**Welder's chipping hammer with replaceable wire brush**

**Who needs it**
- Arc welders, who knock the slag off each bead and then brush it. One tool should do both. The brush wears out first, so it must be replaceable.

**Goals**
- 50,000 a year, at a factory cost of no more than €5.
- A new brush goes in by hand, without tools, with no more than 50 N from the thumb.

**Size and mass**
- Length up to 320 mm; chisel edge to bristle tips up to 160 mm; mass up to 550 g.
- Grip 30 to 40 mm across at its fullest and at least 95 mm long.
- At least 45 mm between grip and flat plate for gloved knuckles, in chipping and in brushing.

**Loads and duty**
- 50 N on the chisel edge or on the brush, besides the blows of chipping.
- The brush stays in place under that load and under the blows.
- The edge can be ground back 5 mm and still be hard.
- At least 20 mm of free brush wire.

**Must fit**
- Trade brush refills, 117.5 to 119 mm long and 22.2 mm wide.
- A 6 mm wall hook.

**Environment**
- Spatter and hot plate: the grip must not burn or melt, and must stay cool enough to hold.
- Flying slag must be kept off the hand.
- Storage in damp workshops.

**Maker**
- A medium-sized hand-tool firm with machining, presswork, plastics moulding, wire forming, welding, heat treatment, plating and painting. Its regular suppliers cover castings, forgings, rubber, turned parts, fasteners, wooden handles and brush-making.

# The design

**What the hand and the work ask for**

The 50 N on the edge sets the strength of the frame, because it acts far above the hand. The knuckle room sets the width. A grip of about 36 mm with 45 mm free on either side makes 126 mm, and the limit is 160 mm. The chisel edge also loses 5 mm to grinding, so its reach needs that much in hand.

**Chisel on one side, brush on the other**

The chisel points one way from the top of the handle and the brush faces the other way, its upper end level with the chisel. Half a turn of the wrist changes from one to the other. A brush behind the hand would also fit the length, but to use it the welder must turn the tool end for end, and the hot chisel then lies beside the wrist.

The edge stands 95.5 mm from the back of the brush holder and the bristle tips 46.5 mm on the other side, so the tool is 142 mm wide. The lower handle leans 5.5° toward the chisel. That leaves about 51 mm of knuckle room when chipping and 55 mm when brushing. With an upright handle, the brushing side would have only about 42 mm.

**A grip that cannot burn**

Wood chars and rubber melts on hot plate. A closed steel tube, 36 mm across with a 1.5 mm wall and 108 mm long, weighs about 138 g and passes on heat and shock. An open barrel coil of 3.2 mm spring wire takes 1.28 m of wire, or 81 g. It is 36.2 mm across in the middle, with 4.3 mm between turns there for air. The middle turns stand clear of the rod and soften the blow. The last turn is bent up as a hanging eye, 9.4 mm inside.

The end turns are wound 0.08 mm under the rod's size and grip it. A brazed tack locks each end, since a weld would crack hard-drawn wire.

**The rod and its kink**

The upper end turns hold the rod about 155 mm below the chisel's axis. The moment there is 50 × 155 = 7,750 N·mm. On an 8 mm rod that gives 7,750 / 50.3 = 154 MPa, against 355 MPa yield for S355. A 6 mm rod would see 365 MPa and start to yield.

A straight rod lying against the holder would enter the head 4 mm from its butt, and its hole would break out through the end face. So the rod enters 14 mm from the butt, and a V kink brings it back to touch the holder 61 mm lower, close behind the middle of the brush. The holder is welded to the head, and to the rod at the kink and the guard, which makes a braced frame. The bends have an inside radius of 6 mm, made on a CNC bender.

**The chisel head**

The head is C45, which hardens at the edge and can be welded at the butt if preheated. Bar of 16 mm is drop forged, which spreads the blade to about 19 mm and leaves a 16.5 mm edge lying along the handle. Milling that blade would need thicker bar and turn much of it into chips. Forging asks for 5° of draft and a tip 2.2 mm thick. The edge is then ground to 70° included. Hardening stays in the front 25 mm, far from the welds.

**One pressing does the holder's work**

The cost aim decides this piece. A bracket with a separate hand shield, pivot pin and stops means more pieces and more joining. At 50,000 a year a progressive die can make all of them in one strip of 1.5 mm DC01:

- a channel 22.6 mm wide inside, for the 22.2 mm refill;
- a hooked lip that laps the upper end of the block by 4.4 mm;
- two stops, lanced from the floor 2.2 mm below the block's lower end;
- two tongues that carry the clip;
- a guard 82 mm across, through which the rod passes;
- two pressed ribs that stiffen the back.

The guard stands out toward the chisel edge, as far as the straight line from the edge to the knuckles of a gloved fist, taken as 30 mm proud of the grip. A guard of 37 mm would pass the grip by only (37 − 36.2) / 2 = 0.4 mm a side. The round plate adds about 50 g and widens the strip from about 42 to 82 mm. The brush side stays open for the clip and the thumb.

**Holding the refill**

A spring finger cut from the same strip would be cheapest. But a 25 mm finger of this sheet yields after about 0.3 mm (2 × 200 × 25² / (3 × 206,000 × 1.5)), and refills vary by 1.5 mm. So the clip is a separate double torsion spring of 1.8 mm wire.

Its legs slope 32° over the lower corner of the block, so one push seats the block under the lip and onto the floor. Each coil gives about 1,000 N·mm per radian. Wound 20° by the block, the two press with 2 × 1,000 × 0.35 / 16.2 = 43 N.

Another 15° frees the block. The wire then carries 611 / 0.573 = 1,070 MPa. Coils of two turns in place of four would reach about 2,000 MPa and take a set.

The lever steps down from the block and then points straight away from the coils, so a thumb set square on its loop pushes in the best direction. The loop reaches 30 mm from the pivot. One that reached 25 mm with its wire aslant would take 49 N at best, and about 83 N square on the wire.

**The brush**

The block is injection-moulded polypropylene, 117.5 × 22.2 mm. It is 22.5 mm thick in the middle and lower at the ends, so that some tufts stay on the work as the wrist rocks. Pockets in the back keep the walls thin. There are 42 tufts in three rows, each with 22.5 mm of free wire.

**Bought parts**

Brush wire cut to length, and staples of 0.6 mm galvanised wire. A filling machine folds each bundle and drives it in under its staple.

**Order of assembly**

1. Pass the rod down through the guard and turn its kink against the holder.
2. Put the head on the rod, preheat the butt and weld the frame.
3. Twist the coil on against its winding, and braze its ends.
4. Feed the clip's tails through the floor and bend the tongues into its coils.
5. Paint the frame with the clip in it. Paint costs less than plating.
6. Fill the block with tufts, open the clip and put the brush in. The plastic never sees the paint oven.

**Check against the brief**

- Factory cost €5: not costed. Material, press and weld time, and brush filling have to be priced before release. The single pressing, the paint and the small number of pieces serve it.
- Length: met, 285 mm.
- Edge to bristle tips: met, 142 mm.
- Mass: met as drawn, about 520 g. That leaves 550 − 520 = 30 g for the weld beads and paint.
- Grip: met, 36.2 mm across and 108 mm long without the eye. It tapers to the rod at both ends.
- Knuckle room: met with the tool square to the plate, 51 mm and 55 mm. After 5 mm of grinding the chisel side still has 45.6 mm. Rocked 10° onto its lowest tufts, the brush leaves only about 32 mm. That is 13 mm short and stays open: either the handle moves toward the chisel and the head grows with it, or the buyer agrees that the 45 mm counts only with the tool square.
- 50 N on the edge or the brush: the rod is at 154 MPa under the first, and no more than about that under the second, even at the topmost tufts. The coil is estimated at 560 to 750 MPa against a yield of about 1,200. Coil, welds and blows are to be tested.
- Brush stays in place: to be tested. Only the spring holds the lower end down, with 23 N plus friction. By estimate, about 32 N of side drag starts to roll the block, until the flanges wedge it. That is under 50 N, so the flanges must be made taller unless the wedged block proves to hold.
- Tool-free change with 50 N: not shown for every refill. The change needs no tools, and the lever opens with 2 × 611 / 30 = 41 N at the loop's tip. A 119 mm refill takes about a tenth more, 45 N, and a thumb 3 mm short of the tip then needs 2 × 611 × 1.1 / 27 = 50 N. That leaves nothing for friction or wire tolerance, so a softer clip has to be worked out, together with the hold it gives up. The push on the longest refill has to be measured. The lever also has no open stop, so a hard push can cost some preload; a stop is still to be added. The loop clears the plate by 14 mm with the tool square to it, but by only about 3 mm when rocked 10° onto the lowest tufts. Fully open, it stays 4 mm above the top of the coil as drawn, but its wire also bends by about 5 mm under the thumb, which takes up most of that.
- Grinding back 5 mm: to be tested. The blade is 3.7 mm thick there, so hardening 2.5 mm deep from both faces meets in the middle.
- Free wire: met, 22.5 mm.
- Refills: a 119 mm block of this profile fits with 0.7 mm before the stops, less paint and tolerances. Other makers' end shapes are to be tested.
- 6 mm hook: met. The eye is 9.4 mm inside, and the rod's end leaves 8.0 mm of that free.
- Heat: the steel grip cannot burn or melt, though its paint may scorch. How cool it stays is to be tested. The polypropylene block relies on its wire length to keep off hot metal.
- Flying slag: not met for every knuckle, and to be tested. With the tool square to the plate, knuckles 30 mm proud of the grip stand 51 − 30 = 21 mm from it, 208 mm below the edge. The straight line from the edge to them passes the guard's rim, 151 mm below the edge, at 21 × 151 / 208 = 15 mm from the plate. The rim stands 14.6 mm from the plate, so it shades them by only about 0.5 mm. For a knuckle 14 mm lower on the grip the line passes at 21 × 151 / 222 = 14.3 mm, which misses the rim, so the guard must reach about 1 mm further out. Tipped about 5.5° toward the plate, the rim touches it, as the knuckles nearly do. After 5 mm of grinding the rim still shades them, but stands only 14.6 − 5 = 9.6 mm from the plate and touches it at about 3.6°. Slag that bounces, thicker gloves and the open side in brushing are to be tried, and so is the guard's tack under the blows.
- Damp storage: not met by the bristles, and to be tested on the frame. The frame is painted, but the bristles are bare and will rust. They need stainless or coated wire, unless the buyer accepts rust on a part that wears out.

design.py (build123d, millimetres) builds the pieces and their assembly, and ends with product, the parts list, where each made piece names the folder of its shop programs. Its other words: bodies: what moves as one, the first standing still; joins: how the copies of a body hold; joints: a tree, each at 0 in the pose drawn; after: joints that move first; holds_by: the pair that keeps a setting, or hand, or load; flexible: thin and springy; stops: copies that meet at the end of a range; order: each copy with the way it comes from, and how far; show: about six seconds of the product at work; stands: false if it is held, hung or bolted down; set: formed after fitting; comes_out: pulls right out; flexes: a piece that bends as the hinge; yearly: how many are made in a year; spec: the ratings, loads, sizes and flows of such a product; turn: leaves its place by turning.

FILE: design.py
"""Welder's chipping hammer with a clip-in wire brush and a spring handle."""

from math import acos, asin, atan2, cos, degrees, hypot, pi, radians, sin, sqrt, tan

from build123d import *


# The holder's back lies at x = 0. Heights are from the foot of the hanging eye.
HEAD_Z = 270.5  # axis of the head
SEAT_Z = 218.5  # middle of the brush
KINK_Z = 209.5  # where the shank touches the holder
FOOT_Z = 11.2  # lower end of the shank

# Chisel head
HEAD_D, HEAD_L, BUTT_R = 16, 95.5, 2
BLADE_X, SWELL_X, SWELL_D = 50, 74, 20  # where the flats begin, and where the bar has spread most
BLADE_W, EDGE_W, TIP_T = 18.5, 16.5, 2.2
BEVEL, EDGE_LAND = 35, 0.2
FORGE_DRAFT, BUTT_STOCK = 5, 0.4
SOCKET_D, SOCKET_DEPTH = 8.1, 8  # blind hole for the shank

# Shank
SHANK_D = 8
SHANK_R = 10  # the tightest bend that the rod bears
SHANK_CHAMFER = 0.5
SHANK_X, KINK_ANGLE, LEAN = 14, 42, 5.5

# Spring handle: centre-line radius and pitch, turn by turn from either end to the middle
GRIP_WIRE = 3.2
GRIP_TIGHT = 0.08  # the end turns grip the shank
GRIP_END_R = (SHANK_D - GRIP_TIGHT + GRIP_WIRE) / 2
GRIP_RADII = (GRIP_END_R, GRIP_END_R, 7, 8.5, 10, 12, 13.5, 15, 16, 16.5)
GRIP_PITCHES = (3.4, 3.5, 4, 5.5, 6.5, 7, 7, 7.5, 7.5)
EYE_R, EYE_ANGLE = 6.3, 305
EYE_TOP = 3  # up from the shank's end

# Brush block: trade refill, 117.5 x 22.2
BLOCK_L, BLOCK_W = 117.5, 22.2
BLOCK_MID, BLOCK_END, BLOCK_EDGE, BLOCK_CORNER = 22.5, 16.5, 1, 2
BLOCK_DRAFT, BLOCK_CHAMFER = 1, 0.6  # the chamfer clears the channel's corners
BLOCK_WALL, BLOCK_RIB, CORE_W, CORE_R = 2.5, 1.5, 2.5, 0.8  # cored from the back
TUFTS, TUFT_PITCH = 14, 8.1
ROWS, ROW_PITCH = 3, 5
HOLE_D, HOLE_DEPTH, HOLE_DRAFT = 2.5, 7.5, 0.6

# Tuft and staple
BRISTLE_D, BRISTLE_L, SPLAY = 0.3, 22.5, 1.15
WIRES = 26  # folded double, their ends fill three quarters of the hole and wedge in it
BRISTLE_RINGS = ((0.4, 3), (0.72, 6), (1.05, 9))  # radius, and wires in each half of the fold; two in three are drawn
FOLD_TIGHT = 0.1  # the loose bundle is this much wider than its hole
FOLD_PACKING = 0.85  # share of steel in the fold, where the staple's crown squeezes it onto the hole's floor
STAPLE_WIRE, STAPLE_DEPTH = 0.6, 3.5  # the legs are driven this deep into the hole's floor
STAPLE_BITE = 0.2  # each leg ploughs this deep into the hole's wall

# Holder: its seat takes trade refills of 117.5 to 119 x 22.2
SHEET, FLANGE_R, BEND_R = 1.5, 0.75, 1.5
TIGHT_K = 0.38  # where the neutral layer lies in a tight bend
SIDE_PLAY = 0.2  # beside the block
FLANGE_H, FLANGE_RISE = 9, 5  # the flange's edge rises to the ear over this length
EAR_LOW, EAR_HIGH, EAR_L, EAR_R, EAR_ANGLE = 4, 10.5, 6, 0.75, 25  # ears: heights at their fold, length, tip, and how far they are pinched in
HOOK_R, HOOK_ANGLE, HOOK_TIP, HOOK_CORNER = 6, 32, 9, 3  # the tip reaches 4.4 over the block, close to the first tufts
HOOK_SEAT = 1  # the block bears this far along the hook's slope
GUARD_FOOT, GUARD_R, GUARD_ANGLE = 70, 3.5, 72
GUARD_D, GUARD_MID = 82, 41.5  # its middle lies this far from the bend, so that the rim shades the knuckles from the chisel edge
GUARD_SLOT = (SHANK_D + 2.6, SHANK_D + 0.6)  # the shank passes aslant
RIB_H, RIB_W = 2, 2.5
RIBS = ((20.5, 40), (-43, 44))  # middle and length of each crest
# Two stops, lanced from the floor, halt the block before its nose can leave the hook. The clip's tails pass through their openings
STOP_GAP, STOP_H, STOP_W, STOP_X = 2.2, 8, 3.5, 7.25
STOP_ANGLE = 84  # they lean away from the block, so that the longest refill's heel swings past them
# The flanges' ends are turned into the coils as the clip's pivot
TONGUE_L, TONGUE_NECK, TONGUE_R = 5.5, 1.5, 1.5  # they reach about two turns into each coil

CLIP_WIRE, CLIP_BEND_R = 1.8, 3.6
COIL_R, COIL_PITCH, COIL_GAP = 4.1, 1.95, 0.2
COIL_TURNS = 4
CLIP_PRELOAD = 20  # degrees that the block holds the clip wound from free
LEG_L, LEG_SLOPE = 23.3, 32
ELBOW_L, LOOP_L, LOOP_SLOPE = 22, 30, 35  # lengths from the pivot: the thumb loop points straight away from it
TAIL_L, CRANK_L, CRANK_ANGLE = 16.5, 16, 57  # the tails leave the floor behind the stops
TOE_L, TOE_IN = 4, 2.5  # beyond this length each tail closes in, to lie in the middle of its opening

# Changing the brush
CLIP_OPEN, BRUSH_TILT, BRUSH_OUT = 15, 12, 30


def polar(length, angle):
    return Vector(length, 0).rotate(Axis.Z, angle)


# Shank: corners of its centre line, from the point where the kink touches
KINK = Vector(SHANK_D / 2 + SHANK_R - SHANK_R / cos(radians(KINK_ANGLE)), 0)
KINK_LEG = (SHANK_X - KINK.X) / sin(radians(KINK_ANGLE))
SHOULDER = KINK + polar(KINK_LEG, 90 - KINK_ANGLE)
WAIST = KINK + polar(KINK_LEG, KINK_ANGLE - 90)
SHANK_TOP = Vector(SHANK_X, HEAD_Z - HEAD_D / 2 + SOCKET_DEPTH - KINK_Z)
SHANK_FOOT = WAIST + polar((KINK_Z + WAIST.Y - FOOT_Z) / cos(radians(LEAN)), LEAN - 90)

# Handle: radius, pitch and angle of each arc, from the top down
radii, pitches = GRIP_RADII + GRIP_RADII[-2::-1], GRIP_PITCHES + GRIP_PITCHES[::-1]
GRIP_ARCS = [(r, p, 180) for a, b, p in zip(radii, radii[1:], pitches) for r in (a, (a + b) / 2)] + [(GRIP_END_R, pitches[-1], 90)]
GRIP_TOP = EYE_TOP + sum(pitch * angle / 360 for _, pitch, angle in GRIP_ARCS)

# Block and holder share the seat's axes: y toward the head, z toward the bristles
FACE_R = (BLOCK_L**2 / 4 + (BLOCK_MID - BLOCK_END) ** 2) / (2 * (BLOCK_MID - BLOCK_END))


def face_height(y, under=0):
    return BLOCK_MID - FACE_R + sqrt((FACE_R - under) ** 2 - y**2)


COLUMNS = [(k - (TUFTS - 1) / 2) * TUFT_PITCH for k in range(TUFTS)]
HOLES = [((k - (ROWS - 1) / 2) * ROW_PITCH, y, face_height(y) - HOLE_DEPTH) for y in COLUMNS for k in range(ROWS)]
STAPLE_R = (HOLE_D - STAPLE_WIRE) / 2 + STAPLE_BITE
FOLD_W, FOLD_AREA = 2 * STAPLE_R - STAPLE_WIRE, WIRES * pi * BRISTLE_D**2 / 4 / FOLD_PACKING
STAPLE_LEG = FOLD_AREA / FOLD_W - pi * FOLD_W / 8  # straight above the floor: the fold just fills the staple

# Centre of the block's rounded end edges: the hook bears on one, the clip's legs on the other
CORNER_Y = BLOCK_L / 2 - BLOCK_EDGE - (BLOCK_END - BLOCK_EDGE - BLOCK_CHAMFER) * tan(radians(BLOCK_DRAFT))
CORNER_Z = SHEET + face_height(CORNER_Y, BLOCK_EDGE)
HOOK = Vector(CORNER_Y, CORNER_Z) - polar(HOOK_R - BLOCK_EDGE, HOOK_ANGLE) - polar(HOOK_SEAT, 90 + HOOK_ANGLE)  # centre of the hook's curve
HOOK_END = HOOK + polar(HOOK_R, HOOK_ANGLE) + polar(HOOK_TIP, 90 + HOOK_ANGLE)
LIP_Y, LIP_L = HOOK.X + HOOK_R - BEND_R, HOOK.Y - SHEET - BEND_R
COIL_Z = SHEET + COIL_GAP + CLIP_WIRE / 2 + COIL_R
COIL_Y = -CORNER_Y - (CORNER_Z - COIL_Z) * tan(radians(LEG_SLOPE)) - (COIL_R + CLIP_WIRE / 2 + BLOCK_EDGE) / cos(radians(LEG_SLOPE))

# Each tail bears on the outside of a stop's bend
STOP_ROOT = Vector(FLANGE_R - STOP_GAP - BLOCK_L / 2, SHEET + FLANGE_R)  # centre of that bend
STOP_FLAT = (FLANGE_R + TIGHT_K * SHEET) * radians(STOP_ANGLE) + STOP_H - STOP_ROOT.Y
TO_STOP = STOP_ROOT - Vector(COIL_Y, COIL_Z)
TAIL_SLOPE = round(degrees(atan2(TO_STOP.Y, TO_STOP.X) + acos((COIL_R + CLIP_WIRE / 2 + FLANGE_R + SHEET) / TO_STOP.length)))
COIL_WRAP = 360 * COIL_TURNS - LEG_SLOPE - TAIL_SLOPE
TAIL_X = COIL_PITCH / 2 + COIL_PITCH * COIL_WRAP / 360

# Holder: a flange and its two bent ends, as corners (along, height, radius); the coil hangs on both edges of the tongue
FLOOR_W = BLOCK_W + 2 * (SIDE_PLAY - FLANGE_R)
FLANGE_X, FLANGE_ROOT = FLOOR_W / 2 + FLANGE_R, SHEET + FLANGE_R
EAR_Y, TONGUE_LOW = LIP_Y + BEND_R + SHEET / 2, 2 * COIL_Z - FLANGE_H
TONGUE_Y = COIL_Y + sqrt((COIL_R - CLIP_WIRE / 2) ** 2 - (FLANGE_H - COIL_Z) ** 2) + FLANGE_R
FLANGE_FOOT = TONGUE_Y + SHEET
FLANGE = [(LIP_Y, FLANGE_ROOT, 0), (EAR_Y, EAR_LOW, 0), (EAR_Y, EAR_HIGH, 0), (EAR_Y - FLANGE_RISE, FLANGE_H, EAR_R), (TONGUE_Y, FLANGE_H, 0), (TONGUE_Y, FLANGE_ROOT, 0)]
EAR = [(0, EAR_LOW, 0), (EAR_L, FLANGE_H, EAR_R), (0, EAR_HIGH, 0)]
TONGUE = [(0, FLANGE_ROOT, 0), (TONGUE_NECK, TONGUE_LOW, FLANGE_R), (TONGUE_L, TONGUE_LOW, TONGUE_R), (TONGUE_L, FLANGE_H, TONGUE_R), (0, FLANGE_H, 0)]

# Guard, from its bend to the shank
GUARD_ROOT = Vector(GUARD_R, SEAT_Z - GUARD_FOOT - KINK_Z) + polar(GUARD_R + SHEET / 2, 180 + GUARD_ANGLE)
GUARD_L = (WAIST - GUARD_ROOT).dot(polar(1, LEAN)) / sin(radians(GUARD_ANGLE - LEAN))
GUARD_FLARE = degrees(asin(GUARD_D / 2 / hypot(FLOOR_W / 2, GUARD_MID)) - atan2(FLOOR_W / 2, GUARD_MID))

UPWARD = (Align.CENTER, Align.CENTER, Align.MIN)


def head_forging():
    """The head as it leaves the dies."""
    with BuildPart() as forging:
        with BuildSketch():  # round bar, spread toward the blade
            with BuildLine():
                Polyline((BLADE_X, HEAD_D / 2), (-BUTT_STOCK, HEAD_D / 2), (-BUTT_STOCK, 0), (HEAD_L, 0), (HEAD_L, SWELL_D / 2), (SWELL_X, SWELL_D / 2))
                Spline((BLADE_X, HEAD_D / 2), (SWELL_X, SWELL_D / 2), tangents=((1, 0), (1, 0)))
            make_face()
        revolve(axis=Axis.X)
        fillet(forging.edges().sort_by(Axis.X)[0], BUTT_R)
        with BuildSketch():  # the blade's sides close in toward the edge
            wide = EDGE_W + (BLADE_W - EDGE_W) * HEAD_L / (HEAD_L - SWELL_X)
            Polygon((HEAD_L, -EDGE_W / 2), (HEAD_L, EDGE_W / 2), (-BUTT_STOCK, wide / 2), (-BUTT_STOCK, -wide / 2))
        extrude(amount=HEAD_D, both=True, taper=FORGE_DRAFT, mode=Mode.INTERSECT)
        with BuildSketch(Plane.XZ):  # the two flats
            Polygon((HEAD_L, TIP_T / 2), (HEAD_L, HEAD_D), (2 * BLADE_X - HEAD_L, HEAD_D - TIP_T / 2))
            mirror(about=Plane.XZ)
        extrude(amount=SWELL_D, both=True, mode=Mode.SUBTRACT)
    return forging.part


def make_head():
    with BuildPart() as head:
        add(head_forging())
        split(bisect_by=Plane.YZ)  # the butt is ground flat
        with BuildSketch(Plane.XZ):  # ground bevels
            edge = Vector(HEAD_L, EDGE_LAND / 2)
            Polygon(edge, (HEAD_L, HEAD_D), edge + polar(HEAD_D, 180 - BEVEL))
            mirror(about=Plane.XZ)
        extrude(amount=SWELL_D, both=True, mode=Mode.SUBTRACT)
        with Locations(Plane.XZ.offset(HEAD_D / 2 - SOCKET_DEPTH)), Locations((SHANK_X, 0)):  # socket, with the drill's point
            Cylinder(SOCKET_D / 2, HEAD_D, align=UPWARD, mode=Mode.SUBTRACT)
            Cone(SOCKET_D / 2, 0, 0.3 * SOCKET_D, rotation=(180, 0, 0), align=UPWARD, mode=Mode.SUBTRACT)
    return head.part


def make_shank():
    with BuildPart() as shank:
        with BuildLine() as path:
            FilletPolyline(SHANK_TOP, SHOULDER, KINK, WAIST, SHANK_FOOT, radius=SHANK_R)
        with BuildSketch(Plane(SHANK_TOP, z_dir=(0, 1, 0))):
            Circle(SHANK_D / 2)
        sweep(path=path.line)
        chamfer(shank.faces().filter_by(GeomType.PLANE).edges(), SHANK_CHAMFER)
    return shank.part


def make_handle():
    points, turned = [Vector(-GRIP_END_R, 0, GRIP_TOP)], 180
    for radius, pitch, angle in GRIP_ARCS:  # right-hand barrel coil
        centre = points[-1] - polar(radius, turned)
        points += [centre + polar(radius, turned - a) - Vector(0, 0, pitch * a / 360) for a in range(30, angle + 1, 30)]
        turned -= angle
    eye = points[-1] - Vector(0, 0, EYE_R)  # the last turn stands upright
    points += [eye + Vector(0, 0, EYE_R).rotate(Axis.Y, EYE_ANGLE * k / 10) for k in range(1, 11)]
    path, lengths = Spline(points), len(GRIP_ARCS)
    with BuildPart() as handle:
        with BuildSketch(Plane(path @ 0, z_dir=path % 0)):
            Circle(GRIP_WIRE / 2)
        sweep(path=Wire([path.trim(k / lengths, (k + 1) / lengths) for k in range(lengths)]))
    return handle.part


def flange_plate(corners):
    """Sheet of that outline, in the plane of a flange."""
    with BuildPart() as plate:
        with BuildSketch(Plane.YZ.offset(FLANGE_X)) as outline:
            Polygon(*((y, z) for y, z, _ in corners))
            for y, z, radius in corners:
                if radius:
                    fillet(outline.vertices().sort_by_distance((y, z))[0], radius)
        extrude(amount=SHEET, dir=(1, 0, 0))
    return plate.part


def flange_end(corners, y, way, angle, radius):
    """What runs on from a flange at y, toward the head (way 1) or the hand (-1), and is bent inward."""
    plate = flange_plate([(y + way * along, z, r) for along, z, r in corners])
    axis = Axis((FLANGE_X - radius, y, 0), (0, 0, way))
    with BuildPart() as end:
        revolve(plate.faces().filter_by(Plane.XZ).sort_by(Axis.Y, reverse=way < 0)[0], axis, angle)
        add(plate.rotate(axis, angle))
    return end.part


def holder_body():
    """The holder without its tongues."""
    with BuildPart() as body:
        with BuildSketch(Plane.YZ):  # floor, lip, hook and the guard's bend
            with BuildLine():
                floor = Line((-GUARD_FOOT, SHEET / 2), (LIP_Y, SHEET / 2))
                bend = JernArc(floor @ 1, floor % 1, BEND_R + SHEET / 2, 90)
                lip = PolarLine(bend @ 1, LIP_L, 90)
                hook = JernArc(lip @ 1, lip % 1, HOOK_R + SHEET / 2, HOOK_ANGLE)
                PolarLine(hook @ 1, HOOK_TIP, 90 + HOOK_ANGLE)
                neck = JernArc(floor @ 0, -(floor % 0), GUARD_R + SHEET / 2, GUARD_ANGLE)
            trace(line_width=SHEET)
        extrude(amount=FLOOR_W / 2, both=True)
        fillet(body.faces().sort_by(Axis.Z)[-1].edges().sort_by(SortBy.LENGTH)[:2], HOOK_CORNER)
        with BuildSketch(Plane((0, (neck @ 1).X, (neck @ 1).Y), x_dir=(1, 0, 0)).rotated((180 + GUARD_ANGLE, 0, 0))):  # guard
            touch = Vector(0, GUARD_MID) + polar(GUARD_D / 2, -GUARD_FLARE)
            Polygon((-FLOOR_W / 2, 0), (FLOOR_W / 2, 0), touch, (-touch.X, touch.Y))
            with Locations((0, GUARD_MID)):
                Circle(GUARD_D / 2)
            with Locations((0, GUARD_L)):
                SlotOverall(*GUARD_SLOT, rotation=90, mode=Mode.SUBTRACT)
        extrude(amount=SHEET / 2, both=True)
        for level, mode in ((0, Mode.ADD), (SHEET, Mode.SUBTRACT)):  # ribs, pressed out of the back
            for middle, length in RIBS:
                with BuildSketch(Plane.XY.offset(level)), Locations((0, middle)):
                    SlotOverall(length + 2 * RIB_H, RIB_W + 2 * RIB_H, rotation=90)
                extrude(amount=-RIB_H, taper=45, mode=mode)
        with Locations(*((x, STOP_ROOT.X - STOP_FLAT / 2) for x in (-STOP_X, STOP_X))):  # the stops' openings
            Box(STOP_W, STOP_FLAT, 2 * SHEET, mode=Mode.SUBTRACT)
        with BuildPart() as side:
            with BuildSketch(Plane.YZ.offset(STOP_X)):  # stop
                with BuildLine():
                    root = JernArc((STOP_ROOT.X, SHEET / 2), (-1, 0), FLANGE_R + SHEET / 2, -STOP_ANGLE)
                    PolarLine(root @ 1, STOP_H - STOP_ROOT.Y, 180 - STOP_ANGLE)
                trace(line_width=SHEET)
            extrude(amount=STOP_W / 2, both=True)
            with BuildSketch(Plane.XZ.offset(-FLANGE_FOOT)):  # flange
                with BuildLine():
                    JernArc((FLOOR_W / 2, SHEET / 2), (1, 0), FLANGE_R + SHEET / 2, 90)
                trace(line_width=SHEET)
            extrude(amount=LIP_Y - FLANGE_FOOT, dir=(0, 1, 0))
            add(flange_plate(FLANGE))
            add(flange_end(EAR, EAR_Y, 1, EAR_ANGLE, BEND_R))  # the corner is notched, and its ear folded behind the lip
        mirror(side.part, Plane.YZ)
    return body.part


def make_holder():
    tongue = flange_end(TONGUE, TONGUE_Y, -1, 90, FLANGE_R)
    with BuildPart() as holder:
        add([holder_body(), tongue])
        mirror(tongue, Plane.YZ)
    return holder.part


def clip_corners():
    """One side of the clip about the coils' axis: the tail's tip, crank, toe and root, then the leg's root, knee, elbow and lever end."""
    tail = Vector(0, 0, TAIL_X) + polar(COIL_R, 90 + TAIL_SLOPE)
    toe = tail + polar(TOE_L, TAIL_SLOPE)
    crank = tail + polar(TAIL_L, TAIL_SLOPE) - Vector(0, 0, TOE_IN)
    leg = Vector(0, 0, COIL_PITCH / 2) + polar(COIL_R, 90 - LEG_SLOPE)
    knee = leg + polar(LEG_L, 180 - LEG_SLOPE)
    elbow = polar(ELBOW_L, 180 + LOOP_SLOPE) + Vector(0, 0, CLIP_BEND_R)  # it spreads to the thumb loop
    lever = polar(LOOP_L - CLIP_BEND_R, 180 + LOOP_SLOPE) + Vector(0, 0, CLIP_BEND_R)
    return crank + polar(CRANK_L, TAIL_SLOPE + CRANK_ANGLE), crank, toe, tail, leg, knee, elbow, lever


def make_clip():
    tip, crank, toe, tail, leg, knee, elbow, lever = clip_corners()
    steps = 16 * COIL_TURNS
    coil = [leg.rotate(Axis.Z, -a) + Vector(0, 0, COIL_PITCH * a / 360) for a in (COIL_WRAP * k / steps for k in range(steps + 1))]
    with BuildPart() as clip:
        with BuildLine() as path:
            FilletPolyline(tip, crank, toe, tail, radius=CLIP_BEND_R)
            Spline(coil, tangents=(polar(1, -LEG_SLOPE), polar(1, TAIL_SLOPE)), tangent_scalars=(1, 1))
            FilletPolyline(leg, knee, elbow, lever, radius=CLIP_BEND_R)
            mirror(about=Plane.XY)
            TangentArc(lever, (lever.X, lever.Y, -lever.Z), tangent=lever - elbow)
        with BuildSketch(Plane(tip, z_dir=crank - tip)):
            Circle(CLIP_WIRE / 2)
        sweep(path=path.wire())
    return clip.part


def block_body():
    """The block's outside, with the tuft holes."""
    with BuildPart() as body:
        with BuildSketch(Plane.XY.offset(BLOCK_CHAMFER)) as plan:
            RectangleRounded(BLOCK_W, BLOCK_L, BLOCK_CORNER)
        extrude(amount=BLOCK_MID, taper=BLOCK_DRAFT)
        with Locations((0, 0, BLOCK_MID - FACE_R)):  # convex face
            Cylinder(FACE_R, 2 * BLOCK_W, rotation=(0, 90, 0), mode=Mode.INTERSECT)
        fillet(body.faces().sort_by(Axis.Z)[-1].edges(), BLOCK_EDGE)
        extrude(plan.sketch, amount=-BLOCK_CHAMFER, taper=45)
        with BuildSketch(*(Plane(hole) for hole in HOLES)):
            Circle(HOLE_D / 2)
        extrude(amount=HOLE_DEPTH + 1, taper=-HOLE_DRAFT, mode=Mode.SUBTRACT)
    return body.part

def block_room():
    """Pockets in the back, with a rib under each line of tufts that takes the staples' legs, and slots that rise between the lines."""
    width, length, floor = BLOCK_W - 2 * BLOCK_WALL, BLOCK_L - 2 * BLOCK_WALL, HOLE_DEPTH + BLOCK_WALL
    with BuildPart() as room:
        with BuildSketch() as pockets:
            Rectangle(width, length)
            with Locations(*((0, y) for y in COLUMNS)):
                Rectangle(BLOCK_W, BLOCK_RIB, mode=Mode.SUBTRACT)
            fillet(pockets.vertices(), 1.5 * CORE_R)
        extrude(amount=BLOCK_MID, taper=BLOCK_DRAFT)
        with Locations((0, 0, BLOCK_MID - FACE_R)):
            Cylinder(FACE_R - floor, BLOCK_W, rotation=(0, 90, 0), mode=Mode.INTERSECT)
        fillet(room.edges().filter_by(lambda e: min(v.Z for v in e.vertices()) > CORE_R), CORE_R)
        between = [y - TUFT_PITCH / 2 for y in COLUMNS[1:]]
        with BuildPart() as slots:
            with BuildSketch(*(Plane((0, y, face_height(y) - floor - CORE_R)) for y in between)):
                SlotOverall(width - CORE_R, CORE_W)
            extrude(amount=HOLE_DEPTH + CORE_R, taper=BLOCK_DRAFT)
            fillet([e for slot in slots.solids() for e in slot.faces().sort_by(Axis.Z)[-1].edges()], CORE_R)
    return room.part


def make_block():
    with BuildPart() as block:
        add(block_body())
        add(block_room(), mode=Mode.SUBTRACT)
    return block.part


def make_staple():
    with BuildPart() as staple:
        with BuildLine(Plane.XZ) as path:
            Line((-STAPLE_R, -STAPLE_DEPTH), (-STAPLE_R, STAPLE_LEG))
            CenterArc((0, STAPLE_LEG), STAPLE_R, 0, 180)
            Line((STAPLE_R, STAPLE_LEG), (STAPLE_R, -STAPLE_DEPTH))
        with BuildSketch(Plane((-STAPLE_R, 0, -STAPLE_DEPTH))):
            Circle(STAPLE_WIRE / 2)
        sweep(path=path.wire())
    return staple.part

def make_tuft():
    root = HOLE_DEPTH - 2
    with BuildPart() as tuft:
        with BuildSketch():  # the packed fold is drawn solid
            Circle((HOLE_D + FOLD_TIGHT) / 2)
        extrude(amount=root + 1, taper=-HOLE_DRAFT)
        with BuildSketch(Plane.XZ):  # the staple lies in the fold
            Rectangle(2 * HOLE_D, 2 * HOLE_DEPTH)
            SlotCenterPoint((0, 0), (0, STAPLE_LEG), FOLD_W, mode=Mode.SUBTRACT)
        extrude(amount=STAPLE_WIRE / 2, both=True, mode=Mode.SUBTRACT)
        length = HOLE_DEPTH - root + BRISTLE_L
        feet = [polar(radius, half + 160 * (k + 0.5) / count - 80) for radius, count in BRISTLE_RINGS for half in (90, 270) for k in range(count)]
        with Locations(*(Plane(foot + Vector(0, 0, root), z_dir=foot * (SPLAY - 1) + Vector(0, 0, length)) for foot in feet)):
            Cylinder(BRISTLE_D / 2, length, align=UPWARD)
    return tuft.part


UPRIGHT = Plane.XZ.location
SEAT = Plane((0, 0, SEAT_Z), x_dir=(0, -1, 0), z_dir=(-1, 0, 0)).location
BRUSH = SEAT * Pos(0, 0, SHEET)
PIVOT = Pos(-COIL_Z, 0, SEAT_Z + COIL_Y)
GRIP = Pos(SHANK_FOOT.X, 0, FOOT_Z) * Rot(0, -LEAN, 0)

if __name__ == "__main__":
    tuft, staple = make_tuft(), make_staple()
    assembly = Compound(children=[
        Pos(0, 0, HEAD_Z) * UPRIGHT * make_head(),  # Head-1
        Pos(0, 0, KINK_Z) * UPRIGHT * make_shank(),  # Shank-1
        GRIP * make_handle(),  # Spring handle-1
        SEAT * make_holder(),  # Holder-1
        PIVOT * UPRIGHT * make_clip(),  # Spring clip-1
        BRUSH * make_block(),  # Brush block-1
        *[BRUSH * Pos(hole) * tuft for hole in HOLES],  # Wire tuft
        *[BRUSH * Pos(hole) * staple for hole in HOLES],  # Staple
    ])

tufts = [f"Wire tuft-{k + 1}" for k in range(len(HOLES))]
staples = [f"Staple-{k + 1}" for k in range(len(HOLES))]
down_shank = [sin(radians(LEAN)), 0, -cos(radians(LEAN))]
under_hook = [-cos(radians(HOOK_ANGLE)), 0, -sin(radians(HOOK_ANGLE))]
nose = [-HOOK_END.Y, 0, SEAT_Z + BLOCK_L / 2 - BLOCK_CHAMFER]  # the brush tilts about this

product = {
    "name": "Chipping hammer with wire brush",
    "yearly": 50000,
    "pieces": {
        "Head": {"folder": "head", "material": "steel C45", "finish": "black paint"},
        "Shank": {"folder": "shank", "material": "structural steel S355", "finish": "black paint"},
        "Spring handle": {"folder": "handle", "material": "spring steel", "finish": "black paint"},
        "Holder": {"folder": "holder", "material": "steel DC01", "finish": "black paint", "set": True},
        "Spring clip": {"folder": "clip", "material": "spring steel", "finish": "black paint", "flexible": True},
        "Brush block": {"folder": "block", "material": "PP", "finish": "#9a9b96 plastic"},
        "Wire tuft": {"bought": f"tempered brush wire {BRISTLE_D}, bundle of {WIRES} cut lengths of 61", "material": "spring steel", "finish": "steel", "grams": 0.88},
        "Staple": {"bought": "brush staple, crown 2.9 x leg 5.6, galvanised wire 0.6", "material": "zinc steel", "finish": "zinc steel", "grams": 0.02},
    },
    "bodies": {
        "frame": ["Head-1", "Shank-1", "Spring handle-1", "Holder-1"],
        "clip": ["Spring clip-1"],
        "brush": ["Brush block-1", *tufts, *staples],
    },
    "joins": [  # the beads are not drawn
        ["Shank-1", "Head-1", "weld"],  # MIG fillet on the open sides of the socket
        ["Holder-1", "Head-1", "weld"],  # MIG fillets on both sides of the butt
        ["Holder-1", "Shank-1", "weld"],  # MIG tacks at the kink and the guard
        ["Spring handle-1", "Shank-1", "press"],  # the end turns grip the rod and bear the hand's load
        ["Spring handle-1", "Shank-1", "solder"],  # a brazed tack beyond each end's tight turns, where the wire is idle; a weld would crack it
        *[[copy, "Brush block-1", "press"] for copy in tufts],  # wedged in its hole, and squeezed onto the floor by its staple, which is driven in like a nail
    ],
    "joints": [
        # Only legs and lever turn: the coils wind up and the tails stay on the stops. The wire springs back from over twice this opening
        {"name": "lever", "type": "hinge", "on": "frame", "moves": "clip", "at": list(PIVOT.position), "axis": [0, -1, 0], "range": [0, CLIP_OPEN], "flexes": "Spring clip-1"},
        # Clip, hook and stops hold the brush, and bar a straight pull. It is in the hand only while the lever is held open: the heel is tilted out first
        {"name": "brush", "type": "turn-slide", "on": "frame", "moves": "brush", "at": nose, "axis": under_hook, "about": [0, 1, 0],
         "range": {"turn": [0, BRUSH_TILT], "slide": [0, BRUSH_OUT]}, "after": {"lever": CLIP_OPEN, "brush.turn": BRUSH_TILT}, "comes_out": True, "holds_by": "hand"},
    ],
    "stops": [{"joint": "lever", "at": 0, "between": ["Spring clip-1", "Brush block-1"]}],
    "order": [
        {"put": ["Holder-1"]},
        {"put": ["Shank-1"], "turn": {"at": list(GRIP.position), "axis": down_shank, "angle": 90}, "from": [-v for v in down_shank], "travel": 290},
        {"put": ["Head-1"], "from": [0, 0, 1], "travel": 30},
        {"put": ["Spring handle-1"], "from": down_shank, "travel": 120},  # twisted against its winding, which opens the end turns
        {"put": ["Spring clip-1"], "from": [-1, 0, -1], "travel": 40},  # tails first, through the floor; then the tongues are shut and the frame is painted
        {"group": "brush", "steps": [
            {"put": ["Brush block-1"]},
            {"put": tufts, "from": [-1, 0, 0], "travel": 20},
            {"put": staples, "from": [-1, 0, 0], "travel": 40}]},  # one stroke folds each tuft and drives it in under its staple
        {"put": ["@brush"], "turn": {"at": nose, "axis": [0, 1, 0], "angle": BRUSH_TILT}, "from": under_hook, "travel": 40},  # with the lever held open
    ],
    "show": [
        {"move": {"lever": CLIP_OPEN}, "seconds": 0.8},
        {"move": {"brush.turn": BRUSH_TILT}, "seconds": 1},
        {"move": {"brush.slide": BRUSH_OUT}, "seconds": 1.2},
        {"move": {"brush.slide": 0}, "seconds": 1.2},
        {"move": {"brush.turn": 0}, "seconds": 1},
        {"move": {"lever": 0}, "seconds": 0.8},
    ],
    "stands": False,
    "spec": {
        "size": [142, 82, 285],
        "grams": 520,
        "loads": [  # what one wrist puts on the work, in scraping and in brushing
            {"on": "Head-1", "newtons": 50, "way": [-1, 0, 0], "at": [HEAD_L, 0, HEAD_Z]},
            {"on": "Brush block-1", "newtons": 50, "way": [1, 0, 0], "at": [-SHEET - BLOCK_MID, 0, SEAT_Z]},
        ],
    },
}
